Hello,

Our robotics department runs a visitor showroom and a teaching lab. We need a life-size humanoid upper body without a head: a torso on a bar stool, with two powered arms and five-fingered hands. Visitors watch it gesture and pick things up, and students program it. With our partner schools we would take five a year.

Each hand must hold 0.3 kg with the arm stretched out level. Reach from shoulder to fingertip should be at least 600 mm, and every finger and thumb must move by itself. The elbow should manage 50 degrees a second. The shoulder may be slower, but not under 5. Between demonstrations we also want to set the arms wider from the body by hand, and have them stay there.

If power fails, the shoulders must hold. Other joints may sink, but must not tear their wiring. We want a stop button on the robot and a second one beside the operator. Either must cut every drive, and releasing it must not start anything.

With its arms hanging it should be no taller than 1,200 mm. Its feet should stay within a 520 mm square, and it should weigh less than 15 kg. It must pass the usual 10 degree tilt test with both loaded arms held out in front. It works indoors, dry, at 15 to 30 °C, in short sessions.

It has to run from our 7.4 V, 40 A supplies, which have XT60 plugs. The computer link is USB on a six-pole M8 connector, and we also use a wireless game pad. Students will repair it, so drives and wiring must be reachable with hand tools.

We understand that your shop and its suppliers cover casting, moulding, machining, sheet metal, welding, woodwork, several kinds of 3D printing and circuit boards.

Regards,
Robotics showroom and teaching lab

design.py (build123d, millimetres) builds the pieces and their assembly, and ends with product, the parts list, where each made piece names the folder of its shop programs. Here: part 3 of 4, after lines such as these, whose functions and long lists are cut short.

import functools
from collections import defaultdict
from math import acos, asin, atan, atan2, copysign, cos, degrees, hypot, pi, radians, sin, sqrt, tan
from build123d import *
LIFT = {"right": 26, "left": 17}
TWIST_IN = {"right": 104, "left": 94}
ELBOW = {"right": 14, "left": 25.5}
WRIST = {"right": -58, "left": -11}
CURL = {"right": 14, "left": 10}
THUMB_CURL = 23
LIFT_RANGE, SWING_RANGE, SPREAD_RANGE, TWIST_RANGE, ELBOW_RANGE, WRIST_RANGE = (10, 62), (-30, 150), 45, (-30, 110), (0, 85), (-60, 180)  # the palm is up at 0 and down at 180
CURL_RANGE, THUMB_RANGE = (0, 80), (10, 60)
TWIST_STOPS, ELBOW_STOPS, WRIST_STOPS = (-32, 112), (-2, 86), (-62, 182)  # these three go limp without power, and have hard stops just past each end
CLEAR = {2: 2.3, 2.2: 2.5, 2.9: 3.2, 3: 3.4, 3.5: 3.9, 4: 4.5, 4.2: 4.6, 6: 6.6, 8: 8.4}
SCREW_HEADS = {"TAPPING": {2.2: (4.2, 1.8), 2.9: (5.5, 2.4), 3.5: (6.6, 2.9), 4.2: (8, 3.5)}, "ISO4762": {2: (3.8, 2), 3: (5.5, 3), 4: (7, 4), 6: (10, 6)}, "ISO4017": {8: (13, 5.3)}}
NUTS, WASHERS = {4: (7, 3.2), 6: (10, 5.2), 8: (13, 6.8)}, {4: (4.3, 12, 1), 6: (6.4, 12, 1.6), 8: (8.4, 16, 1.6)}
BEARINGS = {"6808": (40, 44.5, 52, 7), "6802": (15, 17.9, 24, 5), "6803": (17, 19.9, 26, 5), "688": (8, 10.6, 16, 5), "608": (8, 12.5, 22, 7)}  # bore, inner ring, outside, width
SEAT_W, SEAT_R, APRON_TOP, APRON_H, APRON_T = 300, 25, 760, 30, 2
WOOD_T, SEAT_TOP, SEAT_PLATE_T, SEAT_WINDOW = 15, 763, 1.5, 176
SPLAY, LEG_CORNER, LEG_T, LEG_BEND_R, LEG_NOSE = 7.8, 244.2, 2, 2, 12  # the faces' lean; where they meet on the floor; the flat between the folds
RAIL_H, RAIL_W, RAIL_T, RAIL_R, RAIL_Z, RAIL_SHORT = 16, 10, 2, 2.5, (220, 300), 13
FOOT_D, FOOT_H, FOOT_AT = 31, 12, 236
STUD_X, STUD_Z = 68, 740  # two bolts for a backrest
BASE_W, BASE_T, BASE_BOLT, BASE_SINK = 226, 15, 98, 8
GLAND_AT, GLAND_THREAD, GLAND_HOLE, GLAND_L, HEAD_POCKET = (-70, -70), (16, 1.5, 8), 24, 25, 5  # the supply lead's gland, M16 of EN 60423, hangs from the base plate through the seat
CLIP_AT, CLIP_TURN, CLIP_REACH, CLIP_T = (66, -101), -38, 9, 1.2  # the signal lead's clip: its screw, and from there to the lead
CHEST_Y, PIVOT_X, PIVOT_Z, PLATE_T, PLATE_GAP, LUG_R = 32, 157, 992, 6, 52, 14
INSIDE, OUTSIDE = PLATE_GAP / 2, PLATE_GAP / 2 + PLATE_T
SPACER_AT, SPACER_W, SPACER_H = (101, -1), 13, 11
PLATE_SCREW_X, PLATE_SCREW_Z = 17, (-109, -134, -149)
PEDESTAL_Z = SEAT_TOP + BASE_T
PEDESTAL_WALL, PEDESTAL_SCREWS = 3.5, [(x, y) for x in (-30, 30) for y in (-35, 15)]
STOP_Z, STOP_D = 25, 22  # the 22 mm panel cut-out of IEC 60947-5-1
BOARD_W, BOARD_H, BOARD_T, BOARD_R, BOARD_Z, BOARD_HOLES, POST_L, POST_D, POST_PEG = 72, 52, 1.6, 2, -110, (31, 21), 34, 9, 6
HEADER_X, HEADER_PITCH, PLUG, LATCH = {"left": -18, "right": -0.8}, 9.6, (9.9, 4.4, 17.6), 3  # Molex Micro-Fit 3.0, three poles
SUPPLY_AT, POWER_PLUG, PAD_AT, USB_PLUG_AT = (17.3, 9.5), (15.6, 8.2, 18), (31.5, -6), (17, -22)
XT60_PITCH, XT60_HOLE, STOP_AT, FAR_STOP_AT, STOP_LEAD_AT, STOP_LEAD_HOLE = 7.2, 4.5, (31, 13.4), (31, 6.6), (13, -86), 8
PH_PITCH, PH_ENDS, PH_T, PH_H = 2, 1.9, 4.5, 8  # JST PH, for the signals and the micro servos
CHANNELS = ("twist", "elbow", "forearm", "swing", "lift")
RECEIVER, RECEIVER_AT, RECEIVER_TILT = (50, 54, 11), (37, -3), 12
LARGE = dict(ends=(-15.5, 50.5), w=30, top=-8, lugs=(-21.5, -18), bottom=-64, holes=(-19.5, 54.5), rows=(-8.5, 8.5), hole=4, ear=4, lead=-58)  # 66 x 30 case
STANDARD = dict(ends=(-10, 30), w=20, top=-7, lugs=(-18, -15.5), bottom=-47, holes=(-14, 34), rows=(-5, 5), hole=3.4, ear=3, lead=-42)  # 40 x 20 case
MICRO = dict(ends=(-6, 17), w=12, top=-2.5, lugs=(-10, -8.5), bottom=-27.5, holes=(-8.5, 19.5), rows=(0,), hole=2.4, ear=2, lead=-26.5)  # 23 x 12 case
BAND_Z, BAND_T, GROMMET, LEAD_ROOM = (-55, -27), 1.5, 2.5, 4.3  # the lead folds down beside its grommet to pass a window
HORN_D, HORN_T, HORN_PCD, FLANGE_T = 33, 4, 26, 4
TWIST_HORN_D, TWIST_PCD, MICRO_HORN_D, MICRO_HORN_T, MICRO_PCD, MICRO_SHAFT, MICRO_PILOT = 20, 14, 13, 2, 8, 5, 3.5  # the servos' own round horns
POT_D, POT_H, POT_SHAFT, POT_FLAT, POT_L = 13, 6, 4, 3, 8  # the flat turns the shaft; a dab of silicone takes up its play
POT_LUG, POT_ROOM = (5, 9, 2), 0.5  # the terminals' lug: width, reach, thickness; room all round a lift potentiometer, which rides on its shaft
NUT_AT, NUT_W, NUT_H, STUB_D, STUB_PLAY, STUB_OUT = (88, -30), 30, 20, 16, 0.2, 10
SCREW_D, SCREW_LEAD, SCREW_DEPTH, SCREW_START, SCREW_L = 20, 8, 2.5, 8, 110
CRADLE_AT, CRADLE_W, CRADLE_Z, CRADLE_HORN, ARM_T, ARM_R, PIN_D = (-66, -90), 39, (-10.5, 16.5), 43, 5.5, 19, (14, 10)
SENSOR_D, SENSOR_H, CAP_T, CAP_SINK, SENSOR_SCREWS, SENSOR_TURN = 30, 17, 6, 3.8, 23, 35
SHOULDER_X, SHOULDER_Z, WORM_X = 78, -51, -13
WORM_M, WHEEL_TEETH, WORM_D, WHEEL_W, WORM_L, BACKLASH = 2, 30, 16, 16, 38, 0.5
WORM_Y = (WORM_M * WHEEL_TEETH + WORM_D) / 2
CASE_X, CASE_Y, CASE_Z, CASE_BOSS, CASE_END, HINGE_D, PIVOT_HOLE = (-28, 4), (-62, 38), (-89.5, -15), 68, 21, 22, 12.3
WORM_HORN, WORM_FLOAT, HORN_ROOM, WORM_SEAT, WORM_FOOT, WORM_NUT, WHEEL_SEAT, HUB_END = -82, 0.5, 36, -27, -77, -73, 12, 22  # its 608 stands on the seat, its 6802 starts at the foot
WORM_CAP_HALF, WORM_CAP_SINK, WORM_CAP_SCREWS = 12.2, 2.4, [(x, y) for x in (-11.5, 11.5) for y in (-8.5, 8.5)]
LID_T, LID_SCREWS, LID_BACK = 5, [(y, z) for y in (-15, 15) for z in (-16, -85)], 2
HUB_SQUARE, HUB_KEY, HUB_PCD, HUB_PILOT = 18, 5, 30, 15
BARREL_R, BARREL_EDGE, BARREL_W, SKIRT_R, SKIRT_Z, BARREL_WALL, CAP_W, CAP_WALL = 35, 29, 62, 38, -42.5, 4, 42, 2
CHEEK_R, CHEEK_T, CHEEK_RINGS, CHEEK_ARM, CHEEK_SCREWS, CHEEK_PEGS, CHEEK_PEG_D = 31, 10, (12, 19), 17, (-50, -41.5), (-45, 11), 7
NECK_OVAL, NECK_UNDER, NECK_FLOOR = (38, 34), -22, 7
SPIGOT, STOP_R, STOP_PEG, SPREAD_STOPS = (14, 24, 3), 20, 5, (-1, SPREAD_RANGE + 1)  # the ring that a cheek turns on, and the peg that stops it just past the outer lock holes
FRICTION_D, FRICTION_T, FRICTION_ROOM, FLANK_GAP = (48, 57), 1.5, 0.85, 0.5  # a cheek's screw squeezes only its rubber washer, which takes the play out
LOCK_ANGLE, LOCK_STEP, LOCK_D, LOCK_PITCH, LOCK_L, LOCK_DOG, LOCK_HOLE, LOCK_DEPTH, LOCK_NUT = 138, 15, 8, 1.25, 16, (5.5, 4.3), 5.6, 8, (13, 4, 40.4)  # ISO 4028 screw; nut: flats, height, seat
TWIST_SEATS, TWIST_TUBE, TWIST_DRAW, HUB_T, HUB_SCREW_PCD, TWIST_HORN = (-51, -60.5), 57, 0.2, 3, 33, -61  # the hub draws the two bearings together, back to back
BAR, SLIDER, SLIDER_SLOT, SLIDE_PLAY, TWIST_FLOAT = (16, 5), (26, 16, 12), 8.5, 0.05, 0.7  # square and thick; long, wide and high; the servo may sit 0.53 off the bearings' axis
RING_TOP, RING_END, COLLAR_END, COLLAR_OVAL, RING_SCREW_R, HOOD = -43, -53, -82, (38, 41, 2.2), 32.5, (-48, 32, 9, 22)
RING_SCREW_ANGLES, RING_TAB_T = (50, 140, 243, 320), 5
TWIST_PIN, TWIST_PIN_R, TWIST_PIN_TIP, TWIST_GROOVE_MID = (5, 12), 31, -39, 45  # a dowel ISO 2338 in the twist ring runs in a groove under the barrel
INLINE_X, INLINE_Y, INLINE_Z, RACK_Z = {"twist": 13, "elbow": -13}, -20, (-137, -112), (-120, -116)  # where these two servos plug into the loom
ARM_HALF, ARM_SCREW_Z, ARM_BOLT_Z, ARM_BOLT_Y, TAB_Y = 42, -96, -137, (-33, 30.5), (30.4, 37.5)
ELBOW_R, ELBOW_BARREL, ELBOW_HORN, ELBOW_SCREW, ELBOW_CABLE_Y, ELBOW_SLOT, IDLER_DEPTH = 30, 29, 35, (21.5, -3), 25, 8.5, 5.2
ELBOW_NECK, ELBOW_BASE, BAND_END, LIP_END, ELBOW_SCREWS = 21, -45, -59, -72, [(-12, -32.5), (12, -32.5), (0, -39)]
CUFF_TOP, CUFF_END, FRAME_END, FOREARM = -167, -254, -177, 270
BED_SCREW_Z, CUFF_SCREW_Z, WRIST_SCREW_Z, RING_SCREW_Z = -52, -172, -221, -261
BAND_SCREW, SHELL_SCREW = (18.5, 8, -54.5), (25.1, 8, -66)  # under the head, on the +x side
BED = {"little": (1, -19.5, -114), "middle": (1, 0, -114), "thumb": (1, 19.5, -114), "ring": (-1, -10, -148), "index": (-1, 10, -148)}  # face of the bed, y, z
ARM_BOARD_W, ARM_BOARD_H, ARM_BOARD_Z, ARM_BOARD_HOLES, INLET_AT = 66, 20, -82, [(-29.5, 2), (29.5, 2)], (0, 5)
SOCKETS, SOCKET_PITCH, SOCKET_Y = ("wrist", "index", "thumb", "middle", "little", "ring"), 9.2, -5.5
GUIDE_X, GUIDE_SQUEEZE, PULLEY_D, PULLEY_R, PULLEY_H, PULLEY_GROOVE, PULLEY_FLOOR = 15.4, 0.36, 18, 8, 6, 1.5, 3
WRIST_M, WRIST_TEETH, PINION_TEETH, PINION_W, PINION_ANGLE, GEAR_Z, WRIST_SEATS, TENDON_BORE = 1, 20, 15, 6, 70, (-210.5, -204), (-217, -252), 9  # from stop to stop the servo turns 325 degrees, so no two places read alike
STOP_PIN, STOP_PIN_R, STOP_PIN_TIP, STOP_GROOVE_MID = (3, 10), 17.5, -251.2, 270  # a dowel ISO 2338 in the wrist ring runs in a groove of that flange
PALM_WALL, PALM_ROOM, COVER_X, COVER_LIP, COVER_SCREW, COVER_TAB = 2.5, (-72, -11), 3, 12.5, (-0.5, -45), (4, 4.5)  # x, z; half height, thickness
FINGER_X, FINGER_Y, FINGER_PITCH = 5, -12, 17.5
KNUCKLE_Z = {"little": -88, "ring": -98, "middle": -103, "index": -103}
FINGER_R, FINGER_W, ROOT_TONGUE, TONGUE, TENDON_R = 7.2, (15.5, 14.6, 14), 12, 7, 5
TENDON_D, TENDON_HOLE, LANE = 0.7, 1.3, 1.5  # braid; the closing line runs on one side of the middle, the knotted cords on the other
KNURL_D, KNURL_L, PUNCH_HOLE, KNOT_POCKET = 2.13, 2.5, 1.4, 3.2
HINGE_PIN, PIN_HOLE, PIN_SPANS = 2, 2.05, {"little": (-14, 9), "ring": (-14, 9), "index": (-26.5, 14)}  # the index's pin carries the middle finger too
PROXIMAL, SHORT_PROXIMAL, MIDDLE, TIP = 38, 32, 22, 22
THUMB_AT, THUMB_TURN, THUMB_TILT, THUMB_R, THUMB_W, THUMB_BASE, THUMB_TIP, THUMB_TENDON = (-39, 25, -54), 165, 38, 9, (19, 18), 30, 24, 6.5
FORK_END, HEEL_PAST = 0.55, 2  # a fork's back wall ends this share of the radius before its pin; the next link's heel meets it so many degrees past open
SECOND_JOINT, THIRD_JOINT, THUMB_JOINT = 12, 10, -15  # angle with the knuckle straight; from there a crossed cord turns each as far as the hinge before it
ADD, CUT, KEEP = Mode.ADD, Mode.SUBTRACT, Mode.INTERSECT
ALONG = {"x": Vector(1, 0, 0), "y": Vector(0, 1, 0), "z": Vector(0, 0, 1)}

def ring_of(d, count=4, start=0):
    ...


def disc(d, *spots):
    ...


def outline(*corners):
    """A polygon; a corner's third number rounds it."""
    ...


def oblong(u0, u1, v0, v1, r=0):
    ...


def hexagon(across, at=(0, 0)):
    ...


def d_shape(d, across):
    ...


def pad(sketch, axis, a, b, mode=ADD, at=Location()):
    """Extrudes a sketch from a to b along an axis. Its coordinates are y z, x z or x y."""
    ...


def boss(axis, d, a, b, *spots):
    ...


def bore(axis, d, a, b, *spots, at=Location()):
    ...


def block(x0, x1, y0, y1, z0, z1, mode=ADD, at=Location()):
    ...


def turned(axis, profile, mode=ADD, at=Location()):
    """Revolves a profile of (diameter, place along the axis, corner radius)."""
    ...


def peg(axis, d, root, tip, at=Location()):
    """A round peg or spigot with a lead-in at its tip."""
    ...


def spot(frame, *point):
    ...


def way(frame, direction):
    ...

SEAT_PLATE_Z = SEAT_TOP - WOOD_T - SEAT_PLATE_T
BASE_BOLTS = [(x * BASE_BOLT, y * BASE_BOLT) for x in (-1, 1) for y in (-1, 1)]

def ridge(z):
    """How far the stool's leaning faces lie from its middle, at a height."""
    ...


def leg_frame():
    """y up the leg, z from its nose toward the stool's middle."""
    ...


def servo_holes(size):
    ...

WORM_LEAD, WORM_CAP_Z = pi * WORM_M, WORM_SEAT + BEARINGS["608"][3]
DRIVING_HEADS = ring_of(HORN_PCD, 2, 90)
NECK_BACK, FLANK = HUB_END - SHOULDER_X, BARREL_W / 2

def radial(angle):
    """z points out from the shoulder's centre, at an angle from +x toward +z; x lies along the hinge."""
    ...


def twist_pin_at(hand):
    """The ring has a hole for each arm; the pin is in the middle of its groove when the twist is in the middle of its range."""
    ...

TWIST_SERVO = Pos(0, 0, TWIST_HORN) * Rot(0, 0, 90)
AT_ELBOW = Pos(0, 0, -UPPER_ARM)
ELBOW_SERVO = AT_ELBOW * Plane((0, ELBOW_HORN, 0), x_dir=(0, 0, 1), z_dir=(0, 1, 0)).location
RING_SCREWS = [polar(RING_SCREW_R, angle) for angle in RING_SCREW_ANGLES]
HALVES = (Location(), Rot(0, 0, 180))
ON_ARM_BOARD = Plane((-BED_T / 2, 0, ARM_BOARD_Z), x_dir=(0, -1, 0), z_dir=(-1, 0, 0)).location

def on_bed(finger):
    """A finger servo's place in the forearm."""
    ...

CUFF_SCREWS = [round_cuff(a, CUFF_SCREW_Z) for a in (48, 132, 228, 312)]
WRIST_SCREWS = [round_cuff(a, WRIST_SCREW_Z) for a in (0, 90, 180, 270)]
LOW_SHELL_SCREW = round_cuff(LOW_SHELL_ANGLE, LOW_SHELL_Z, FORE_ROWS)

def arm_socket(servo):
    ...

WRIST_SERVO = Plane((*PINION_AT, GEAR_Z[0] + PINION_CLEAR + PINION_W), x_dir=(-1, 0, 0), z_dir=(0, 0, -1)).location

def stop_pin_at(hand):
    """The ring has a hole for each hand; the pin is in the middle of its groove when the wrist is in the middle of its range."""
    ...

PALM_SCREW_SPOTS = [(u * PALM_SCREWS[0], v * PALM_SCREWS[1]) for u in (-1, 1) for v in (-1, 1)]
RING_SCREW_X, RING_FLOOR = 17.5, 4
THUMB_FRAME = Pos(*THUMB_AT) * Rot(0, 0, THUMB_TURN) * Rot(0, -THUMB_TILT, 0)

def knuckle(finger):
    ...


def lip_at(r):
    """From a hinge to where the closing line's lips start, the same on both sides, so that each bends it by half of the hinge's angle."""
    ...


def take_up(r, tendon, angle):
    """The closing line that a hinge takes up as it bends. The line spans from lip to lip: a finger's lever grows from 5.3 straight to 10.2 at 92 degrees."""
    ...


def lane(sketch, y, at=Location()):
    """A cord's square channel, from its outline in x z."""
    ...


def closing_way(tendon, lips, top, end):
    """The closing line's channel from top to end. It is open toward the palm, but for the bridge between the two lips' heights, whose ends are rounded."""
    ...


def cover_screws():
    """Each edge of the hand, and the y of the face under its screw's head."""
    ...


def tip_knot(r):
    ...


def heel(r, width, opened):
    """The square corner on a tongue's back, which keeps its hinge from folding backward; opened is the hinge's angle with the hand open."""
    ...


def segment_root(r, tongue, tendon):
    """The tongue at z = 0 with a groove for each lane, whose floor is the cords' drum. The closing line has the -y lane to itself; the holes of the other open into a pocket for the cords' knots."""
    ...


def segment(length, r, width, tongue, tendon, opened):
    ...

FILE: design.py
def fingertip(length, r, width, tendon, opened):
    with BuildPart() as tip:
        side = outline((r, 0), (r, -length, r * 0.55), (-r * 0.55, -length, r * 0.7), (-r, -length * 0.55, 2 * r), (-r, 0)) + disc(2 * r)
        pad(side, "y", -width / 2, width / 2)
        fillet(tip.edges().filter_by(Axis.Y, reverse=True), r * 0.5)
        heel(r, width, opened)
        segment_root(r, TONGUE, tendon)
        lane(closing_way(tendon, (-lip_at(r), -length), 0, -tip_knot(r)), -LANE)
        bore("x", KNOT_POCKET, -2 * r, 2.5 - tendon, (-LANE - 0.5, -tip_knot(r)))  # for the closing line's knot
    return tip.part


@functools.cache
def make_proximal():
    return segment(PROXIMAL, FINGER_R, FINGER_W[0], ROOT_TONGUE, TENDON_R, CURL_RANGE[0])


@functools.cache
def make_short_proximal():
    return segment(SHORT_PROXIMAL, FINGER_R, FINGER_W[0], ROOT_TONGUE, TENDON_R, CURL_RANGE[0])


@functools.cache
def make_middle_segment():
    return segment(MIDDLE, FINGER_R, FINGER_W[1], TONGUE, TENDON_R, CURL_RANGE[0] + SECOND_JOINT)


@functools.cache
def make_fingertip():
    return fingertip(TIP, FINGER_R, FINGER_W[2], TENDON_R, CURL_RANGE[0] + THIRD_JOINT)


@functools.cache
def make_thumb_base():
    return segment(THUMB_BASE, THUMB_R, THUMB_W[0], ROOT_TONGUE, THUMB_TENDON, THUMB_RANGE[0])


@functools.cache
def make_thumb_tip():
    return fingertip(THUMB_TIP, THUMB_R, THUMB_W[1], THUMB_TENDON, THUMB_RANGE[0] + THUMB_JOINT)


# ================================================================ Bought parts: outsides only

def servo_case(size, shaft, band=False):
    (x0, x1), half, (h0, h1), ear = size["ends"], size["w"] / 2, size["holes"], size["ear"]
    tip = half * 0.8
    with BuildPart() as case:
        pad(oblong(x0, x1, -half, half, half / 6), "z", size["bottom"], size["top"])
        chamfer(case.edges().group_by(Axis.Z)[0], half / 12)
        pad(outline((h0 - ear, -tip), (x0, -half * 0.9), (x1, -half * 0.9), (h1 + ear, -tip), (h1 + ear, tip), (x1, half * 0.9), (x0, half * 0.9), (h0 - ear, tip)), "z", *size["lugs"])
        bore("z", size["hole"], *size["lugs"], *servo_holes(size))
        bore("z", shaft + 0.1, size["top"] - 6, size["top"])
        if size is MICRO:  # its lead leaves from a rebate in the bottom
            block(x1 - 3, x1, -2, 2, size["bottom"], size["lead"] + 1, CUT)
        else:
            block(x0 - GROMMET, x0, -half / 5, half / 5, size["lead"] - 2, size["lead"] + 2)
        if band:
            add(make_large_servo_shell(), mode=CUT)
    return case.part


@functools.cache
def make_large_servo_shell():
    """The aluminium middle of the case, which cools the motor."""
    (x0, x1), half = LARGE["ends"], LARGE["w"] / 2
    with BuildPart() as shell:
        pad(oblong(x0, x1, -half, half, half / 6) - oblong(x0 + BAND_T, x1 - BAND_T, BAND_T - half, half - BAND_T, 1), "z", *BAND_Z)
    return shell.part


@functools.cache
def make_large_servo():
    return servo_case(LARGE, 8, band=True)


@functools.cache
def make_elbow_servo():
    return servo_case(LARGE, 8)


@functools.cache
def make_standard_servo():
    return servo_case(STANDARD, 6)


@functools.cache
def make_micro_servo():
    return servo_case(MICRO, MICRO_SHAFT)


def horn(size, d, thick, pcd, shaft):
    with BuildPart() as output:
        turned("z", [(0, 0), (d, 0), (d, -thick), (shaft + 4, -thick), (shaft + 4, size["top"] + 0.5), (shaft, size["top"] + 0.5), (shaft, size["top"] - 6), (0, size["top"] - 6)])
        bore("z", 3, -thick, 0, *ring_of(pcd))
    return output.part


@functools.cache
def make_large_horn():
    return horn(LARGE, HORN_D, HORN_T, HORN_PCD, 8)


@functools.cache
def make_standard_horn():
    return horn(STANDARD, TWIST_HORN_D, HORN_T, TWIST_PCD, 6)


@functools.cache
def make_micro_output():
    """The shaft with its round horn."""
    with BuildPart() as output:
        boss("z", MICRO_SHAFT, MICRO["top"] - 6, -MICRO_HORN_T)
        boss("z", MICRO_HORN_D, -MICRO_HORN_T, 0)
        bore("z", MICRO_PILOT, -1.5, 0)
        bore("z", 2, -MICRO_HORN_T, 0, *ring_of(MICRO_PCD, 2))
    return output.part


@functools.cache
def make_potentiometer():
    with BuildPart() as body:
        boss("z", POT_D, -POT_H, 0)
        block(-POT_LUG[0] / 2, POT_LUG[0] / 2, -POT_LUG[1], 0, -POT_H, POT_LUG[2] - POT_H)
        bore("z", POT_SHAFT + 0.1, -3, 0)
    return body.part


@functools.cache
def make_potentiometer_shaft():
    with BuildPart() as shaft:
        boss("z", POT_SHAFT, -3, 1)
        pad(d_shape(POT_SHAFT, POT_FLAT), "z", 1, POT_L)
    return shaft.part


@functools.cache
def make_receiver():
    w, h, t = RECEIVER
    with BuildPart() as receiver:
        pad(outline((-w / 2, h / 2, 2), (w / 2, h / 2, 2), (w / 2, 10 - h / 2), (w / 2 - 5, 10 - h / 2), (w / 2 - 5, -h / 2, 1), (-w / 2, -h / 2, 1)), "z", 0, t)
        block(-w, w, h / 2 - 22, h / 2 - 19.5, t - 3, t, CUT)  # where it plugs into its adapter
    return receiver.part


@functools.cache
def make_stop_button():
    with BuildPart() as button:
        turned("z", [(0, -34), (STOP_D - 2, -34), (STOP_D, -33), (STOP_D, 0), (29, 0), (29, 5), (18, 5), (18, 11), (32, 11), (32, 20, 5), (0, 20)])
    return button.part

@functools.cache
def make_stop_button_nut():
    with BuildPart() as nut:
        pad(disc(STOP_D + 6) - disc(STOP_D), "z", 0, 5)
        bore("z", 2, 0, 5, *ring_of(STOP_D + 6.6, 12))
    return nut.part


def plug(size, latch=0):
    w, h, high = size[0] / 2, size[1] / 2, size[2]
    key = min(w, h) * 0.6
    with BuildPart() as housing:
        pad(outline((-w, -h), (w - key, -h), (w, key - h), (w, h), (-w, h)), "z", 0, high)
        if latch:
            block(-1.7, 1.7, -h - latch, -h, high - 12, high - 2)
    return housing.part


@functools.cache
def make_servo_connector():
    return plug(PLUG, LATCH)


@functools.cache
def make_inline_connector():
    return plug((*PLUG[:2], INLINE_Z[1] - INLINE_Z[0]), LATCH)


@functools.cache
def make_power_connector():
    return plug(POWER_PLUG)


@functools.cache
def make_small_connector(poles):
    return plug((poles * PH_PITCH + PH_ENDS, PH_T, PH_H))


@functools.cache
def make_signal_plug():
    with BuildPart() as plug:
        turned("z", [(0, 0), (7, 0), (8, -8), (11, -10), (11, -20), (12.5, -21), (12.5, -36), (8, -36), (8, -28), (0, -28)])
    return plug.part


@functools.cache
def make_supply_plug():
    """An XT60 with pins; z = 0 where its two cores enter."""
    w, h, cups, long = POWER_PLUG[0] / 2, POWER_PLUG[1] / 2, -6, -16
    shroud = lambda wall: outline((wall - w, wall - h), (w - 2.6, wall - h), (w - wall, 2.6 - h), (w - wall, h - 2.6), (w - 2.6, h - wall), (wall - w, h - wall))
    with BuildPart() as plug:
        pad(shroud(0), "z", long, 0)
        pad(shroud(0.9), "z", long, cups - 2, CUT)
        for x, y in ring_of(XT60_PITCH, 2):
            peg("z", 3.5, cups, long + 1, Pos(x, y, 0))
        bore("z", XT60_HOLE, cups / 2, 0, *ring_of(XT60_PITCH, 2))
    return plug.part


@functools.cache
def make_cable_clip():
    """z = 0 under its tab, at the screw; the lead runs along y."""
    middle = (CLIP_REACH, SIGNAL_D / 2 + CLIP_T)
    with BuildPart() as clip:
        pad(oblong(-5, CLIP_REACH, 0, 2 * CLIP_T) + disc(SIGNAL_D + 2 * CLIP_T, middle), "y", -4.5, 4.5)
        bore("y", SIGNAL_D, -5, 5, middle)
        bore("z", CLEAR[3.5], 0, 2 * CLIP_T)
    return clip.part


@functools.cache
def make_cable_tie(d):
    r = d / 2
    with BuildPart() as tie:
        pad(disc(2 * r + 2) + oblong(r, r + 4.5, -2, 2) + oblong(r, r + 9, -0.5, 0.5) - disc(2 * r), "z", -1.25, 1.25)
    return tie.part


@functools.cache
def make_cable_gland():
    """z = 0 under its hexagon. Its seal has a hole for each core, and the cap nut squeezes it on to both."""
    d, _, long = GLAND_THREAD
    with BuildPart() as gland:
        peg("z", d, 0, -long)
        pad(hexagon(19), "z", 0, 3.5)
        boss("z", 15, 3.5, 6)
        pad(hexagon(19), "z", 6, GLAND_L - 6)
        turned("z", [(0, GLAND_L - 6), (18.5, GLAND_L - 6), (18.5, GLAND_L, 4), (0, GLAND_L)])
        bore("z", 10.5, -long, GLAND_L - 10)
        bore("z", SUPPLY_CORE, 0, GLAND_L, *ring_of(SEAL_PITCH, 2))
    return gland.part


@functools.cache
def make_ring(bearing, inner):
    bore_d, split, outer, width = BEARINGS[bearing]
    with BuildPart() as ring:
        pad(disc(split) - disc(bore_d) if inner else disc(outer) - disc(split + 0.1), "z", 0, width)
    return ring.part


@functools.cache
def make_screw(kind, d, length):
    across, high = SCREW_HEADS[kind][d]
    with BuildPart() as screw:
        if kind == "TAPPING":
            turned("z", [(0, -length), (0.2 * d, -length), (d, 0.8 * d - length), (d, 0), (across, 0), (across, high * 0.58), (across * 0.65, high), (0, high)])
            for turn in (0, 90):
                block(-0.55 * d, 0.55 * d, -0.12 * d, 0.12 * d, high * 0.45, high, CUT, Rot(0, 0, turn))
        else:
            peg("z", d, 0, -length)
            pad(hexagon(across) if kind == "ISO4017" else disc(across), "z", 0, high)
            if kind == "ISO4762":
                pad(hexagon(0.8 * d), "z", high * 0.45, high, CUT)
    return screw.part


@functools.cache
def make_nut(d, nylon=0):
    across, high = NUTS[d]
    with BuildPart() as nut:
        pad(hexagon(across), "z", 0, high)
        if nylon:
            boss("z", across - 1, high, high + nylon)
        bore("z", d, 0, high + nylon)
    return nut.part


@functools.cache
def make_lock_screw():
    """z = 0 at the root of its dog point."""
    with BuildPart() as screw:
        peg("z", LOCK_D, 0, LOCK_L - LOCK_DOG[1])
        peg("z", LOCK_DOG[0], 0, -LOCK_DOG[1])
        pad(hexagon(LOCK_D / 2), "z", LOCK_L - LOCK_DOG[1] - 5, LOCK_L, CUT)
    return screw.part


@functools.cache
def make_thin_nut():
    with BuildPart() as nut:
        pad(hexagon(LOCK_NUT[0]) - disc(LOCK_D), "z", 0, LOCK_NUT[1])
    return nut.part


@functools.cache
def make_washer(d):
    hole, outside, thick = WASHERS[d]
    with BuildPart() as washer:
        pad(disc(outside) - disc(hole), "z", 0, thick)
    return washer.part


@functools.cache
def make_stop_pin(d, length):
    with BuildPart() as pin:
        boss("z", d, 0, length)
        chamfer(pin.edges().filter_by(GeomType.CIRCLE), d / 10)
    return pin.part


@functools.cache
def make_hinge_pin(length):
    with BuildPart() as pin:
        peg("z", HINGE_PIN, 0, length)
        boss("z", KNURL_D, 0, KNURL_L)
    return pin.part


# ================================================================ Where each copy stands, what moves with it, and how it goes in

PLACES, BODIES = defaultdict(list), defaultdict(list)
JOINS, JOINTS, STOPS, LOOPS, COUPLES, DRIVES, TOOLS, CABLES, ORDER = ([] for _ in range(9))
X, Y, Z = ALONG.values()
WORLD = Location()
CHEST = Pos(0, CHEST_Y, PIVOT_Z)
FRAMES = {}


def numbers(vector):
    return [round(v, 4) for v in vector]


def put(piece, body, at):
    PLACES[piece].append(at)
    BODIES[body].append(f"{piece}-{len(PLACES[piece])}")
    return BODIES[body][-1]


def facing(point, out):
    """A place whose z points that way."""
    return Plane(point, z_dir=out).location


def fit(steps, copies, frame, out, travel, **more):
    steps.append({"put": copies if isinstance(copies, list) else [copies], "from": numbers(way(frame, out)), "travel": travel, **more})


def group(name):
    """The steps of something that is built aside first."""
    ORDER.append({"group": name, "steps": []})
    return ORDER[-1]["steps"]


def fasten(steps, piece, body, frame, out, points, travel=30):
    """Like screws that go in the same way; each point is the middle of the face under a head."""
    copies = [put(piece, body, frame * facing(point, out)) for point in points]
    fit(steps, copies, frame, out, travel)
    return copies


def join(how, piece, *others):
    JOINS.extend([piece, other, how] for other in others)


def hinge(name, on, moves, frame, axis, limits=None, now=0, **more):
    JOINTS.append({"name": name, "type": "hinge", "on": on, "moves": moves, "at": numbers(frame.position), "axis": numbers(way(frame, axis)), **more})
    if limits:
        JOINTS[-1]["range"] = [round(limit - now, 2) for limit in limits]


def stops(joint, ends, piece, other, now=0):
    STOPS.extend({"joint": joint, "at": end - now, "between": [piece, other]} for end in ends)


def bearing(kind, turning, standing, at):
    """Its inner ring and its outer ring."""
    return [put(f"Bearing {kind} inner ring", turning, at), put(f"Bearing {kind} outer ring", standing, at)]


def large_servo(standing, turning, at, angle=0):
    return [put("Large servo", standing, at), put("Large servo shell", standing, at), put("Large horn", turning, at * Rot(0, 0, angle))]


def pot(standing, turning, body_at, shaft_at):
    return [put("Potentiometer", standing, body_at), put("Potentiometer shaft", turning, shaft_at)]


def micro_servo(standing, turning, at, angle=0):
    return [put("Micro servo", standing, at), put("Micro output", turning, at * Rot(0, 0, angle))]


def lug_screws(steps, piece, size, body, at, side=1, travel=30):
    fasten(steps, piece, body, at, Z * side, [(x, y, size["lugs"][side > 0]) for x, y in servo_holes(size)], travel)


def drive(joint, servo, rated, peak, speed):
    DRIVES.append({"joint": joint, "by": [servo[0], servo[-1]], "rated": rated, "peak": peak, "speed": speed})


def fit_stool():
    steps = group("stool")
    plate = put("Seat plate", "frame", Pos(0, 0, SEAT_PLATE_Z))
    steps.append({"put": [plate]})
    legs = [put("Leg", "frame", Rot(0, 0, 90 * k) * leg_frame()) for k in range(4)]
    fit(steps, legs, WORLD, -Z, 30)
    join("weld", plate, *legs)  # MIG
    for piece, z in zip(("Upper rail", "Lower rail"), RAIL_Z[::-1]):
        for k in range(4):
            side = Rot(0, 0, 90 * k) * Pos(0, ridge(z), z) * Rot(SPLAY, 0, 0) * Pos(0, -LEG_T - RAIL_W / 2, 0)
            rail_copy = put(piece, "frame", side)
            fit(steps, rail_copy, side, -Z, 700)
            join("weld", rail_copy, legs[k], legs[(k + 1) % 4])
    aprons = [put("Apron", "frame", Rot(0, 0, turn) * Pos(0, 0, APRON_TOP - APRON_H)) for turn in (0, 180)]
    for apron, out in zip(aprons, (-Y, Y)):
        fit(steps, apron, WORLD, out, 170)
    join("weld", plate, *aprons)
    join("weld", *aprons)
    feet = [put("Foot", "frame", Rot(0, 0, 90 * k) * Pos(FOOT_AT, FOOT_AT, 0)) for k in range(4)]
    for k, (foot, leg) in enumerate(zip(feet, legs)):
        fit(steps, foot, Rot(0, 0, 90 * k) * leg_frame(), -Y, 20)
        join("glue", foot, leg)
    studs, face = [(x, STUD_Z) for x in (-STUD_X, STUD_X)], -SEAT_W / 2
    join("weld", aprons[0], *fasten(steps, "Black nut M6", "frame", WORLD, Y, [(x, face + APRON_T, z) for x, z in studs], 20))
    fasten(steps, "Black nut M6", "frame", WORLD, -Y, [(x, face, z) for x, z in studs])
    fasten(steps, "Black screw M6x16", "frame", WORLD, -Y, [(x, face - NUTS[6][1], z) for x, z in studs])
    fit(steps, put("Seat", "frame", Pos(0, 0, SEAT_TOP - WOOD_T)), WORLD, Z, 30)


def fit_pedestal():
    steps = group("pedestal")
    foot = Pos(0, CHEST_Y, PEDESTAL_Z)
    pedestal = put("Pedestal", "frame", foot)
    steps.append({"put": [pedestal]})
    fit(steps, put("Stop button", "frame", foot * facing((0, INSIDE, STOP_Z), Y)), WORLD, Y, 45)
    nut = put("Stop button nut", "frame", foot * facing((0, INSIDE - PEDESTAL_WALL, STOP_Z), -Y))
    steps.append({"put": [nut], "path": [[0, -35, 0], [0, 0, -50]]})
    fit(steps, put("Base plate", "frame", Pos(0, 0, SEAT_TOP)), WORLD, -Z, 20)
    fasten(steps, "Screw 4.2x25", "frame", foot, -Z, [(x, y, -BASE_T) for x, y in PEDESTAL_SCREWS])
    fit(steps, put("Cable gland", "frame", Pos(*GLAND_AT, SEAT_TOP) * Rot(180, 0, 0)), WORLD, -Z, 20)


def lift_triangle(lift):
    """The cradle's pivot in the chest, the screw's lean from upright, and the way along it to the nut."""
    pivot = spot(Pos(PIVOT_X, 0, 0) * Rot(0, -lift, 0), CRADLE_AT[0], 0, CRADLE_AT[1])
    dx, dz = pivot.X - NUT_AT[0], NUT_AT[1] - pivot.Z
    return pivot, degrees(atan2(dx, dz)), hypot(dx, dz)


def fit_shoulder_block(side, hand):
    """hand is 1 on the right and -1 on the left. The left is the right turned half round, so its back is at +y."""
    base = CHEST * Rot(0, 0, 90 - 90 * hand)
    on = base * Pos(PIVOT_X, 0, 0) * Rot(0, -LIFT[side], 0)
    block_, cradle, screw, nut, worm, neck = (f"{side} {name}" for name in ("block", "cradle", "lift screw", "lift nut", "worm", "neck"))
    pivot, lean, reach = lift_triangle(LIFT[side])
    tilted = base * Pos(pivot) * Rot(0, -lean, 0)
    on_cradle = tilted * Rot(0, 0, 180)
    on_horn = on_cradle * Pos(0, 0, CRADLE_HORN)
    on_nut = tilted * Pos(0, 0, reach) * Rot(0, 0, 90 - 90 * hand)
    screw_turn = -360 * (reach - CRADLE_HORN) / SCREW_LEAD + 90 - 90 * hand

    steps = group(f"{side} lift drive")
    steps.append({"put": [put("Cradle", cradle, on_cradle)]})
    lift_servo = large_servo(cradle, screw, on_horn, screw_turn)
    fit(steps, lift_servo, on_horn, Z, 60)
    lug_screws(steps, "Screw 3.5x13", LARGE, cradle, on_horn)
    on_screw = on_horn * Rot(0, 0, screw_turn)
    screw_copy, nut_copy = put("Lift screw", screw, on_screw), put("Lift nut", nut, on_nut)
    fit(steps, screw_copy, on_horn, Z, 20)
    fasten(steps, "Screw M3x8", screw, on_screw, Z, [(x, y, FLANGE_T) for x, y in ring_of(HORN_PCD)], 110)
    fit(steps, nut_copy, on_horn, Z, round(SCREW_L + CRADLE_HORN - reach + NUT_H), lead=SCREW_LEAD, at=numbers(on_nut.position))

    steps = group(f"{side} swing servo")
    on_servo = on * Pos(WORM_X, -hand * WORM_Y, WORM_HORN) * Rot(0, 0, 90 * hand)
    swing_servo = large_servo(block_, worm, on_servo)
    steps.append({"put": swing_servo})
    fasten(steps, "Screw M3x4", worm, on_servo, Z, [(x, y, 0) for x, y in DRIVING_HEADS], 15)
    fit(steps, put("Worm coupling", worm, on_servo), on, Z, 15)

    steps = group(worm)
    worm_copy = put("Worm", worm, on_servo)
    steps.append({"put": [worm_copy]})
    core_nut = put("Lock nut M4", worm, on_servo * Pos(0, 0, WORM_NUT - WORM_HORN) * Rot(180, 0, 0))
    fit(steps, core_nut, on, -Z, 15)
    join("glue", core_nut, worm_copy)
    foot = bearing("6802", worm, block_, on_servo * Pos(0, 0, WORM_FOOT - WORM_HORN))
    fit(steps, foot, on, -Z, 15)
    join("press", foot[0], worm_copy)

    steps = group(f"{side} lid")
    axle = lambda x: on * Plane((x, 0, SHOULDER_Z), x_dir=(0, -hand, 0), z_dir=X).location
    lid = put("Worm lid", block_, on)
    steps.append({"put": [lid]})
    small = bearing("6802", neck, block_, axle(CASE_X[0] - LID_T))
    fit(steps, small, on, X, 15)

    steps = group(f"{side} shoulder block")
    case, wheel = put(f"{side.title()} worm case", block_, on), put("Worm wheel", neck, axle(WORM_X))
    steps.append({"put": [case]})
    big = bearing("6808", neck, block_, axle(WHEEL_SEAT))
    fit(steps, big, on, -X, 60)
    fit(steps, wheel, on, -X, 65)
    on_worm = on * Pos(WORM_X, -hand * WORM_Y, 0)
    top = bearing("608", worm, block_, on_worm * Pos(0, 0, WORM_SEAT))
    fit(steps, top, on, Z, 20)
    fit(steps, put("Worm cap", block_, on_worm * Pos(0, 0, WORM_CAP_Z)), on, Z, 15)
    fasten(steps, "Screw 2.9x9.5", block_, on_worm, Z, [(x, y, CASE_Z[1] - WORM_CAP_SINK) for x, y in WORM_CAP_SCREWS], 20)
    fit(steps, f"@{worm}", on, -Z, 85, lead=round(WORM_LEAD, 4), at=numbers(on_worm.position))
    fasten(steps, "Wide washer M4", worm, on_worm, Z, [(0, 0, WORM_CAP_Z)], 15)
    fasten(steps, "Screw M4x60", worm, on_worm, Z, [(0, 0, WORM_CAP_Z + WASHERS[4][2])], 70)
    fit(steps, f"@{side} swing servo", on, -Z, 30)
    lug_screws(steps, "Screw 3.5x13", LARGE, block_, on_servo, -1, 60)
    fit(steps, f"@{side} lid", on, -X, 20)
    fasten(steps, "Screw 2.9x13", block_, on, -X, [(CASE_X[0] - LID_T, y, z) for y, z in LID_SCREWS], 70)
    pot_at = axle(CASE_X[0] - LID_T - LID_BACK)
    sensor = pot(block_, neck, pot_at * Rot(0, 0, 90 + 90 * hand), pot_at)
    fit(steps, sensor, on, -X, 60)
    join("press", case, big[1], top[1])
    join("press", wheel, big[0], small[0])
    join("glue", wheel, sensor[1])
    join("press", lid, small[1])
    join("glue", lid, sensor[0])
    fit(steps, f"@{side} lift drive", tilted, -X, 90)
    pins = [put("Cradle pin", block_, on * facing((CRADLE_AT[0], k * (INSIDE - 0.5), CRADLE_AT[1]), -Y * k)) for k in (-1, 1)]
    for pin, k in zip(pins, (-1, 1)):
        fit(steps, pin, on, Y * k, 20)
    join("glue", lid, *pins)
    fit(steps, put("Pivot sleeve", "frame", on * facing((0, -INSIDE, 0), Y)), on, Y, 60)

    hinge(f"{side} lift", "frame", block_, on, -Y, LIFT_RANGE, LIFT[side])
    hinge(f"{side} cradle", block_, cradle, tilted, -Y)
    hinge(f"{side} lift screw", cradle, screw, on_horn, Z)
    JOINTS.append({"name": f"{side} lift nut", "type": "slide", "on": cradle, "moves": nut, "at": numbers(on_nut.position), "axis": numbers(way(tilted, Z)),
                   "range": [round(lift_triangle(end)[2] - reach + k, 1) for end, k in zip(LIFT_RANGE, (-1, 1))]})
    LOOPS.append({"between": [nut, "frame"], "at": numbers(on_nut.position), "axis": [0, 1, 0]})
    COUPLES.append({"follows": f"{side} lift screw", "drive": f"{side} lift nut", "ratio": -360 / SCREW_LEAD, "between": [screw_copy, nut_copy]})
    drive(f"{side} lift", lift_servo, 9, 18, 7)  # 70 rpm x 8 lead on a lever of 75; the peak, 240 N in the screw, is the servo's current limit of 1.2 A
    hinge(f"{side} swing", block_, neck, axle(SHOULDER_X), Z * hand, SWING_RANGE)
    hinge(f"{side} worm", block_, worm, on_servo, Z)
    COUPLES.append({"follows": f"{side} worm", "drive": f"{side} swing", "ratio": WHEEL_TEETH, "between": [worm_copy, wheel]})
    drive(f"{side} swing", swing_servo, 8, 11, 14)  # 70 rpm through 30 : 1 at 43%; the peak is the servo's current limit of 1.3 A
    FRAMES[side].update(block=on, lift_servo=on_horn, swing_servo=on_servo, nut=on_nut, nut_copy=nut_copy)


def header(side, channel):
    return HEADER_X[side], round((2 - CHANNELS.index(channel)) * HEADER_PITCH, 2)


def fit_board():
    steps = group("board")
    board = put("Servo board", "frame", ON_BOARD)
    steps.append({"put": [board]})
    sockets = [("Servo connector", header(side, channel), 0) for side in HEADER_X for channel in CHANNELS]
    sockets += [("Power connector", SUPPLY_AT, 0), ("Receiver connector", PAD_AT, 90), ("USB connector", USB_PLUG_AT, 0), ("Stop connector", FAR_STOP_AT, 0)]
    copies = [put(piece, "frame", ON_BOARD * Pos(*at, BOARD_T) * Rot(0, 0, turn)) for piece, at, turn in sockets]
    fit(steps, copies, ON_BOARD, Z, 20)
    behind = put("Stop connector", "frame", ON_BOARD * Pos(*STOP_AT) * Rot(180, 0, 0))
    fit(steps, behind, ON_BOARD, -Z, 20)
    join("solder", board, *copies, behind)


def fit_chest():
    plate_at = lambda turn, y: CHEST * Pos(0, y * (INSIDE + PLATE_T / 2), 0) * Rot(0, 0, turn)
    plate_screws = lambda y: [(x, y * OUTSIDE, z) for x in (-PLATE_SCREW_X, PLATE_SCREW_X) for z in PLATE_SCREW_Z]
    ORDER.append({"put": ["@stool"]})
    fit(ORDER, "@pedestal", WORLD, Z, 40)
    fasten(ORDER, "Screw M6x35", "frame", WORLD, Z, [(x, y, PEDESTAL_Z - BASE_SINK) for x, y in BASE_BOLTS], 45)
    fasten(ORDER, "Washer M6", "frame", WORLD, -Z, [(x, y, SEAT_PLATE_Z) for x, y in BASE_BOLTS])
    fasten(ORDER, "Lock nut M6", "frame", WORLD, -Z, [(x, y, SEAT_PLATE_Z - 1.6) for x, y in BASE_BOLTS])
    fronts, backs = ([put(piece, "frame", plate_at(turn, y)) for turn in (0, 180)] for piece, y in (("Front plate", 1), ("Back plate", -1)))
    for plate in fronts:
        fit(ORDER, plate, WORLD, Y, 30)
    fasten(ORDER, "Screw 3.5x13", "frame", CHEST, Y, plate_screws(1))
    sternum, spacers = put("Sternum", "frame", CHEST), [put("Spacer", "frame", CHEST * Pos(k * SPACER_AT[0], 0, SPACER_AT[1])) for k in (1, -1)]
    fit(ORDER, [sternum, *spacers], WORLD, -Y, 80)
    for side in FRAMES:
        fit(ORDER, f"@{side} shoulder block", WORLD, -Y, 110)
    for back, front, spacer in zip(backs, fronts, spacers):
        fit(ORDER, back, WORLD, -Y, 50)
        join("glue", spacer, front)
    join("glue", sternum, *fronts)  # the tabs sit dry in the back plate, which comes off to free the shoulder blocks
    join("glue", *backs)
    join("glue", *fronts)
    fasten(ORDER, "Screw 3.5x13", "frame", CHEST, -Y, plate_screws(-1))
    pivots = lambda y: [(x, y, 0) for x in (PIVOT_X, -PIVOT_X)]
    fasten(ORDER, "Washer M8", "frame", CHEST, -Y, pivots(-OUTSIDE))
    fasten(ORDER, "Bolt M8x80", "frame", CHEST, -Y, pivots(-OUTSIDE - 1.6), 110)
    fasten(ORDER, "Washer M8", "frame", CHEST, Y, pivots(OUTSIDE))
    fasten(ORDER, "Lock nut M8", "frame", CHEST, Y, pivots(OUTSIDE + 1.6))
    for (side, frames), hand in zip(FRAMES.items(), (1, -1)):
        on = CHEST * Plane((hand * NUT_AT[0], -OUTSIDE, NUT_AT[1]), x_dir=(cos(radians(SENSOR_TURN)), 0, hand * sin(radians(SENSOR_TURN))), z_dir=-Y).location
        holder = put("Sensor holder", "frame", on)
        fit(ORDER, holder, on, Z, 30)
        pot_at = frames["nut"] * Plane((0, POT_H - OUTSIDE - SENSOR_H, 0), x_dir=X, z_dir=Y).location
        sensor = pot("frame", f"{side} lift nut", on * Pos(0, 0, SENSOR_H - POT_H) * Rot(0, 180, 0), pot_at)
        fit(ORDER, sensor, on, Z, 30)
        join("glue", sensor[0], holder)  # soft silicone, at the lug only
        join("glue", sensor[1], frames["nut_copy"])
        frames["sensor"] = on * Pos(0, 0, SENSOR_H)
        fit(ORDER, put("Sensor cap", "frame", frames["sensor"]), on, Z, 20)
        fasten(ORDER, "Screw 2.9x25", "frame", frames["sensor"], Z, [(x, y, CAP_T - CAP_SINK) for x, y in ring_of(SENSOR_SCREWS, 2)], 35)
    corners = [(u * BOARD_HOLES[0], v * BOARD_HOLES[1]) for u in (1, -1) for v in (-1, 1)]
    posts = [put("Board post", "frame", ON_BOARD * Pos(x, y, -POST_L)) for x, y in corners]
    fit(ORDER, posts, WORLD, -Y, 20)
    join("glue", backs[0], *posts[:2])
    join("glue", backs[1], *posts[2:])
    fit(ORDER, "@board", WORLD, -Y, 20)
    fasten(ORDER, "Screw 2.9x9.5", "frame", ON_BOARD, Z, [(x, y, BOARD_T) for x, y in corners])
    receiver = put("Receiver", "frame", ON_RECEIVER)
    fit(ORDER, receiver, WORLD, -Y, 30)
    join("glue", receiver, backs[0])  # stuck on with double-sided tape


ON_BOARD = CHEST * Plane((0, -OUTSIDE - POST_L, BOARD_Z), x_dir=X, z_dir=-Y).location
ON_RECEIVER = CHEST * Plane((RECEIVER_AT[0], -OUTSIDE, RECEIVER_AT[1]), x_dir=X, z_dir=-Y).location * Rot(0, 0, -RECEIVER_TILT)


def digit_sizes(finger):
    """The radius of its hinges, and that of the cords' drums."""
    return (THUMB_R, THUMB_TENDON) if finger == "thumb" else (FINGER_R, TENDON_R)


def digit_chain(side, finger):
    if finger == "thumb":
        links, starts, curl, ends = [("Thumb base", THUMB_BASE), ("Thumb tip", THUMB_TIP)], [0, THUMB_JOINT], THUMB_CURL, THUMB_RANGE
    else:
        first = ("Short proximal", SHORT_PROXIMAL) if finger == "little" else ("Proximal", PROXIMAL)
        links, starts, curl, ends = [first, ("Middle segment", MIDDLE), ("Fingertip", TIP)], [0, SECOND_JOINT, THIRD_JOINT], CURL[side], CURL_RANGE
    return [(piece, length, start + curl, [start + end for end in ends]) for (piece, length), start in zip(links, starts)]


def fit_hand(side, hand, on):
    body, frames = f"{side} hand", FRAMES[side]
    handed = lambda frame: Plane(Vector(frame.position.X, hand * frame.position.Y, frame.position.Z),
                                 **{key: Vector(v.X, hand * v.Y, v.Z) for key, v in (("x_dir", way(frame, X)), ("z_dir", way(frame, Z)))}).location
    steps = group(body)
    palm = put(f"{side.title()} palm", body, on)
    steps.append({"put": [palm]})
    frames["digits"], roots = {}, {}
    for finger in (*KNUCKLE_Z, "thumb"):
        root = on * handed(THUMB_FRAME if finger == "thumb" else knuckle(finger))
        frame, parent, fork, links = root, body, palm, []
        for k, (piece, length, angle, limits) in enumerate(digit_chain(side, finger)):
            name, link = f"{side} {finger} {k + 1}", frame * Rot(0, angle, 0)
            copy = put(piece, name, link)
            hinge(name, parent, name, frame, Y, limits, angle)
            stops(name, [limits[0] - HEEL_PAST], copy, fork, angle)
            if k:
                COUPLES.append({"follows": name, "drive": f"{side} {finger} 1", "ratio": 1, "cable": True})  # up to a tenth more near a full fist
                if k == 1:
                    digit = group(f"{side} {finger}")
                    digit.append({"put": [fork]})
                fit(digit, copy, link, -Z, 20)
                long = 18 if finger == "thumb" else 14
                pin = put(f"Hinge pin {long}", parent, frame * facing((0, -long / 2, 0), Y))
                fit(digit, pin, frame, -Y, 22)
                join("press", pin, fork)
            links.append((name, link, copy, length, angle, frame))
            frame, parent, fork = link * Pos(0, 0, -length), name, copy
        frames["digits"][finger], roots[finger] = links, root
    ORDER.append(ORDER.pop(next(k for k, entry in enumerate(ORDER) if entry.get("group") == body)))
    for fingers, long, middle, out in ((["ring"], 18, 0, -1), (["little"], 18, 0, -1), (["middle", "index"], 35, -FINGER_PITCH / 2, 1), (["thumb"], 18, 0, 1)):
        for finger in fingers:
            fit(steps, f"@{side} {finger}", frames["digits"][finger][0][1], -Z, 25)
        pin = put(f"Hinge pin {long}", body, roots[fingers[-1]] * facing((0, hand * (middle + out * long / 2), 0), -Y * out * hand))
        fit(steps, pin, roots[fingers[-1]], Y * out * hand, 45)
        join("press", pin, palm)
    ring = put("Wrist ring", body, on * Pos(0, 0, FOREARM))
    fit(steps, ring, on, Z, 20)
    fasten(steps, "Screw 2.9x13", body, on, Z, [(x, y, RING_FLOOR) for x, y in PALM_SCREW_SPOTS])
    stop_pin = put("Stop pin", body, on * Pos(*stop_pin_at(hand), FOREARM + STOP_PIN_TIP - STOP_PIN[1]))
    fit(steps, stop_pin, on, Z, 15)
    join("glue", stop_pin, ring)
    frames.update(palm=on, stop_pin=stop_pin)
    TOOLS.append({"on": palm, "at": numbers(spot(on, -22, 0, -95)), "payload_kg": 0.3})


def line_side(finger):
    """Each line leaves its pulley on the side nearer the forearm's middle: 1 for the servo's +y."""
    face, y, _ = BED[finger]
    return face if y > 0 else -face


def fit_forearm(side, hand, on):
    body, wrist, pinion_body, frames = f"{side} forearm", f"{side} hand", f"{side} wrist pinion", FRAMES[side]
    turn = hand * WRIST[side]
    turned_by = on * Rot(0, 0, turn)
    fit_hand(side, hand, turned_by * Pos(0, 0, -FOREARM))

    steps = group(f"{side} wrist servo")
    on_servo = on * WRIST_SERVO
    pinion_turn = -PINION_ANGLE + 180 / PINION_TEETH + (turn - PINION_ANGLE) * WRIST_TEETH / PINION_TEETH
    servo = micro_servo(body, pinion_body, on_servo, pinion_turn)
    steps.append({"put": servo})
    pinion = put("Wrist pinion", pinion_body, on_servo * Rot(0, 0, pinion_turn))
    fit(steps, pinion, on_servo, Z, 15)
    fasten(steps, "Screw M2x8", pinion_body, on_servo * Rot(0, 0, pinion_turn), Z, [(x, y, PINION_W) for x, y in ring_of(MICRO_PCD, 2)], 15)

    steps = group(f"{side} wrist")
    housing, gear = put("Wrist housing", body, on), put("Wrist gear", wrist, turned_by)
    steps.append({"put": [housing]})
    for z, out in zip(WRIST_SEATS, (Z, -Z)):
        rings = bearing("6803", wrist, body, on * Pos(0, 0, z))
        fit(steps, rings, on, out, 30)
        join("press", rings[1], housing)
        if out is Z:
            join("press", rings[0], gear)
    fit(steps, gear, on, Z, 80)
    fit(steps, f"@{side} wrist servo", on, Y, 30)
    lug_screws(steps, "Screw 2.2x6.5", MICRO, body, on_servo, -1)
    fit(steps, put("Cuff", body, on), on, -Z, 95)
    for screw in WRIST_SCREWS:
        fasten(steps, "Screw 2.9x9.5", body, on * screw, Z, [(0, 0, 0)], 15)
    hinge(f"{side} wrist", body, wrist, on * Pos(0, 0, CUFF_END), Z * hand, WRIST_RANGE, WRIST[side])
    stops(f"{side} wrist", WRIST_STOPS, frames["stop_pin"], housing, WRIST[side])
    hinge(pinion_body, body, pinion_body, on_servo, Z)
    COUPLES.append({"follows": pinion_body, "drive": f"{side} wrist", "ratio": round(hand * WRIST_TEETH / PINION_TEETH, 5), "between": [pinion, gear]})
    drive(f"{side} wrist", servo, 0.3, 0.48, 120)  # the peak is the servo's current limit of 0.5 A, which spares the pinion at the stops

    steps = group(f"{side} forearm board")
    on_board = on * ON_ARM_BOARD
    board = put("Forearm board", body, on_board)
    steps.append({"put": [board]})
    sockets = [put("Micro connector", body, on_board * Pos(*arm_socket(name), BOARD_T)) for name in SOCKETS]
    fit(steps, sockets, on_board, Z, 15)
    inlet = put("Servo connector", body, on_board * Pos(*INLET_AT) * Rot(0, 180, 0))
    fit(steps, inlet, on_board, -Z, 15)
    join("solder", board, *sockets, inlet)

    steps = group(body)
    steps.append({"put": [put("Forearm frame", body, on)]})
    fit(steps, f"@{side} forearm board", on_board, Z, 30)
    fasten(steps, "Screw 2.2x6.5", body, on_board, Z, [(x, y, BOARD_T) for x, y in ARM_BOARD_HOLES], 15)
    for finger in BED:
        at, pulley_body = on * on_bed(finger), f"{side} {finger} pulley"
        servo = micro_servo(body, pulley_body, at, 90)
        fit(steps, servo, at, Z, 35)
        lug_screws(steps, "Screw 2.2x6.5", MICRO, body, at, travel=20)
        pulley = put("Pulley", pulley_body, at)
        fit(steps, pulley, at, Z, 15)
        fasten(steps, "Screw M2x5", pulley_body, at, Z, [(x, y, PULLEY_FLOOR) for x, y in ring_of(MICRO_PCD, 2, 90)], 15)
        chain = digit_chain(side, finger)
        sizes, (opened, shut) = digit_sizes(finger), chain[0][3]
        stroke = sum(take_up(*sizes, end) - take_up(*sizes, start) for *_, (start, end) in chain)
        ratio = -line_side(finger) * degrees(stroke / PULLEY_R) / (shut - opened)  # the mean over the stroke
        hinge(pulley_body, body, pulley_body, at, Z, sorted(ratio * end for end in chain[0][3]), ratio * chain[0][2])
        COUPLES.append({"follows": pulley_body, "drive": f"{side} {finger} 1", "ratio": round(ratio, 3), "cable": True})
        drive(f"{side} {finger} 1", servo, 0.25, 0.4, 80)
    frames["elbow_housing"] = put("Elbow housing", body, on)
    fit(steps, frames["elbow_housing"], on, Z, 40)
    for k in (-1, 1):
        fasten(steps, "Screw 2.9x13", body, on, Y * k, [(0, k * (ARM_HALF - 3), BED_SCREW_Z)], 20)
    for half in HALVES:
        fasten(steps, "Screw 2.9x13", body, on * half, X, [BAND_SCREW], 25)
    fit(steps, f"@{side} wrist", on, -Z, 30)
    for screw in CUFF_SCREWS:
        fasten(steps, "Screw 2.9x9.5", body, on * screw, Z, [(0, 0, 0)], 15)
    fit(steps, f"@{side} hand", on, -Z, 30)
    for k in (-1, 1):
        fasten(steps, "Screw 2.9x13", wrist, turned_by, X * k, [(k * RING_SCREW_X, 0, RING_SCREW_Z)], 20)
    frames["forearm"] = on

def close_forearm(steps, side):
    """The covers go on last, over strung cords and plugged leads."""
    fore, hand, on, palm = f"{side} forearm", f"{side} hand", FRAMES[side]["forearm"], FRAMES[side]["palm"]
    for half in HALVES:
        fit(steps, put("Forearm shell", fore, on * half), on * half, X, 40)
        fasten(steps, "Screw 2.9x9.5", fore, on * half, X, [SHELL_SCREW], 15)
        fasten(steps, "Screw 2.9x9.5", fore, on * half * LOW_SHELL_SCREW, Z, [(0, 0, 0)], 15)
    fit(steps, put(f"{side.title()} palm cover", hand, palm), palm, X, 30)
    mirrored = 1 if side == "right" else -1
    for edge, y in cover_screws():
        fasten(steps, "Screw 2.2x6.5", hand, palm, Y * edge * mirrored, [(COVER_SCREW[0], y * mirrored, COVER_SCREW[1])], 15)


LOCK_TURNS = 4 * 360


def fit_arm(side, hand):
    frames = FRAMES[side]
    neck, barrel, upper, fore = (f"{side} {name}" for name in ("neck", "barrel", "upper arm", "forearm"))
    centre = frames["block"] * Pos(SHOULDER_X, 0, SHOULDER_Z)
    on = centre * Rot(0, 0, hand * (TWIST_IN[side] - 90))
    elbow = on * AT_ELBOW * Rot(0, ELBOW[side], 0)
    fit_forearm(side, hand, elbow)

    steps = group(f"{side} collar")
    steps.append({"put": [put("Collar", upper, on)]})
    on_bar = centre * Pos(0, 0, TWIST_HORN)
    twist_servo = [put("Standard servo", upper, on * TWIST_SERVO), put("Standard horn", barrel, on_bar * Rot(0, 0, 45))]
    fit(steps, twist_servo, on, Z, 65)
    lug_screws(steps, "Screw 2.9x9.5", STANDARD, upper, on * TWIST_SERVO, travel=35)
    fit(steps, put("Twist bar", barrel, on_bar), on, Z, 20)
    fasten(steps, "Screw M3x8", barrel, on_bar, Z, [(x, y, BAR[1]) for x, y in ring_of(TWIST_PCD, 4, 45)], 15)
    fit(steps, put("Twist slider", barrel, on_bar), on, Z, 20)

    steps = group(f"{side} twist ring")
    ring, pair = put("Twist ring", upper, on), [bearing("6808", barrel, upper, on * Pos(0, 0, z)) for z in TWIST_SEATS]
    steps.append({"put": [ring]})
    for rings, out in zip(pair, (Z, -Z)):
        fit(steps, rings, on, out, 15)
    stop_pin = put("Twist stop pin", upper, on * Pos(*twist_pin_at(hand), TWIST_PIN_TIP - TWIST_PIN[1]))
    fit(steps, stop_pin, on, Z, 15)
    join("glue", stop_pin, ring)

    steps = group(f"{side} upper arm shell")
    shell = put("Upper arm shell", upper, on)
    steps.append({"put": [shell]})
    on_servo = on * ELBOW_SERVO
    elbow_servo = [put("Elbow servo", upper, on_servo), put("Elbow horn", fore, on_servo * Rot(0, 0, ELBOW[side]))]
    fit(steps, elbow_servo, on, Y, 60)
    lug_screws(steps, "Screw 3.5x13", LARGE, upper, on_servo)

    steps = group(f"{side} elbow cheek")
    cheek, idler = put("Elbow cheek", fore, elbow), bearing("688", upper, fore, elbow * facing((0, -ELBOW_HORN - 0.2, 0), -Y))
    steps.append({"put": [cheek]})
    fit(steps, idler, elbow, Y, 15)

    steps = group(f"{side} arm")
    barrel_copy, cap = put("Shoulder barrel", barrel, centre), put("Shoulder cap", barrel, centre)
    steps.append({"put": [barrel_copy]})
    for k in (-1, 1):
        nut = put("Lock nut M4", barrel, centre * Plane((0, k * (FLANK - 5), 0), x_dir=X, z_dir=-Y * k).location)
        steps.append({"put": [nut], "path": [numbers(way(centre, Y * k * -16)), numbers(way(centre, X * 50))]})
        join("glue", nut, barrel_copy)
    fit(steps, cap, centre, X, 45)
    fit(steps, f"@{side} twist ring", on, -Z, 25)
    fit(steps, put("Twist hub", barrel, centre), on, -Z, 15)
    fasten(steps, "Screw 2.9x13", barrel, centre, -Z, [(x, y, TWIST_SEATS[1] - HUB_T) for x, y in ring_of(HUB_SCREW_PCD, 4, 45)], 20)
    fit(steps, f"@{side} collar", on, -Z, 20)
    fasten(steps, "Screw 2.9x13", upper, on, -Z, [(x, y, RING_END - RING_TAB_T) for x, y in RING_SCREWS], 65)
    fit(steps, f"@{side} upper arm shell", on, -Y, 90)
    plugs = [put("Inline connector", upper, on * Pos(x, INLINE_Y, INLINE_Z[0]) * Rot(0, 0, 180)) for x in INLINE_X.values()]
    fit(steps, plugs, on, Y, 40)
    join("glue", shell, *plugs)  # a dab of silicone on the loom's half
    cover = put("Upper arm cover", upper, on)
    fit(steps, cover, on, Y, 50)
    for k in (-1, 1):
        fasten(steps, "Screw 2.9x9.5", upper, on, Y * k, [(0, k * (ARM_HALF - 2), ARM_SCREW_Z)], 15)
    fit(steps, put("Lock nut M4", upper, on * Plane((0, ARM_BOLT_Y[1], ARM_BOLT_Z), x_dir=X, z_dir=Y).location), on, Y, 20)
    fasten(steps, "Screw M4x70", upper, on, -Y, [(0, ARM_BOLT_Y[0], ARM_BOLT_Z)], 80)
    fasten(steps, "Screw 2.9x13", upper, on * AT_ELBOW, Y, [(ELBOW_SCREW[0], 4, ELBOW_SCREW[1])], 45)
    fit(steps, f"@{side} forearm", elbow, Y, 90)
    fasten(steps, "Screw M3x8", fore, elbow, Y, [(x, ELBOW_HORN + FLANGE_T, z) for x, z in ring_of(HORN_PCD)], 15)
    fit(steps, f"@{side} elbow cheek", elbow, -Y, 20)
    fasten(steps, "Screw 2.9x13", fore, elbow, -Y, [(x, 3.5 - ARM_HALF, z) for x, z in ELBOW_SCREWS], 20)
    close_forearm(steps, side)
    join("glue", cap, barrel_copy)
    for inner, outer in pair:
        join("press", inner, barrel_copy)
        join("press", outer, ring)
    join("press", idler[0], shell)
    join("press", idler[1], cheek)
    hinge(f"{side} spread", neck, barrel, centre, -Y, (0, SPREAD_RANGE), after={f"{side} spread lock": LOCK_TURNS})  # set by hand, in steps, with its lock screw backed out
    frames.update(centre=centre, upper=on, barrel=barrel_copy, spread=JOINTS[-1])
    hinge(f"{side} twist", barrel, upper, centre, Z * hand, TWIST_RANGE, TWIST_IN[side])
    stops(f"{side} twist", TWIST_STOPS, stop_pin, barrel_copy, TWIST_IN[side])
    drive(f"{side} twist", twist_servo, 2.9, 4.9, 60)  # the peak is the servo's current limit of 2.5 A
    hinge(f"{side} elbow", upper, fore, elbow, Y, ELBOW_RANGE, ELBOW[side])
    drive(f"{side} elbow", elbow_servo, 3, 5.9, 60)  # a quarter and a half of its stall torque
    for lug, pocket in ((cover, frames["elbow_housing"]), (shell, cheek)):
        stops(f"{side} elbow", ELBOW_STOPS, lug, pocket, ELBOW[side])


def hang_arm(side):
    frames, neck = FRAMES[side], f"{side} neck"
    centre = frames["centre"]
    on_lock = centre * radial(LOCK_ANGLE)
    steps = group(neck)
    neck_copy, nut = put("Shoulder neck", neck, centre), put("Thin nut M8", neck, on_lock * Pos(0, 0, LOCK_NUT[2] - LOCK_NUT[1]))
    steps.append({"put": [neck_copy]})
    fit(steps, nut, on_lock, -Z, 20)
    join("glue", nut, neck_copy)
    fit(ORDER, f"@{neck}", centre, X, 20)
    fasten(ORDER, "Screw 3.5x19", neck, centre, X, [(NECK_BACK + NECK_FLOOR, y, z) for y, z in ring_of(HUB_PCD)], 45)
    fit(ORDER, f"@{side} arm", centre, X, 60)
    for flank in (centre, centre * Rot(180, 0, 0)):
        washer, cheek = put("Friction washer", neck, flank * facing((0, FLANK + FRICTION_ROOM, 0), -Y)), put("Shoulder cheek", neck, flank)
        fit(ORDER, washer, flank, Y, 15)
        fit(ORDER, cheek, flank, Y, 15)
        fasten(ORDER, "Screw 2.9x13", neck, flank, Y, [(x, FLANK + 4, 0) for x in CHEEK_SCREWS], 20)
        fasten(ORDER, "Screw M4x16", f"{side} barrel", flank, Y, [(0, FLANK + CHEEK_T - 4.5, 0)], 25)
    lock = f"{side} spread lock"
    fit(ORDER, put("Lock screw", lock, on_lock * Pos(0, 0, BARREL_R)), on_lock, Z, 25)
    JOINTS.append({"name": lock, "type": "screw", "on": neck, "moves": lock, "at": numbers(on_lock.position), "axis": numbers(way(on_lock, Z)),
                   "pitch": LOCK_PITCH, "range": [0, LOCK_TURNS], "comes_out": True})
    frames["spread"]["holds_by"] = [washer, frames["barrel"]]
    stops(f"{side} spread", SPREAD_STOPS, frames["barrel"], cheek)


def fit_robot():
    fit_stool()
    fit_pedestal()
    fit_board()
    for side, hand in (("right", 1), ("left", -1)):
        FRAMES[side] = {}
        fit_shoulder_block(side, hand)
        fit_arm(side, hand)
    fit_chest()
    for side in FRAMES:
        hang_arm(side)
    wire_robot()


# ================================================================ Cables and tendons

HEAVY_CORE, LIGHT_CORE, RIBBON_CORE = 1.6, 0.8, 1.4  # AWG 20, 28 and 24
LOOM_D, LEAD_D, THIN_LEAD_D, STOP_LEAD_D, SIGNAL_D = 11, 4, 3, 1.4, 5  # the signal lead is round, with six screened cores of 0.14 mm2
SUPPLY_CORE, SEAL_PITCH = 3.7, 4.6  # two single cores of 4 mm2 in silicone, and how far apart they lie in the gland
SLACK_AT, SLACK_R = (-32.5, -68), 10.5
SLEEVE, BRAID, WIRE_COLOURS = "black rubber", "#d8d8d0 plastic", ("#7a4630 plastic", "#b5482f plastic", "#d9c7b0 plastic")
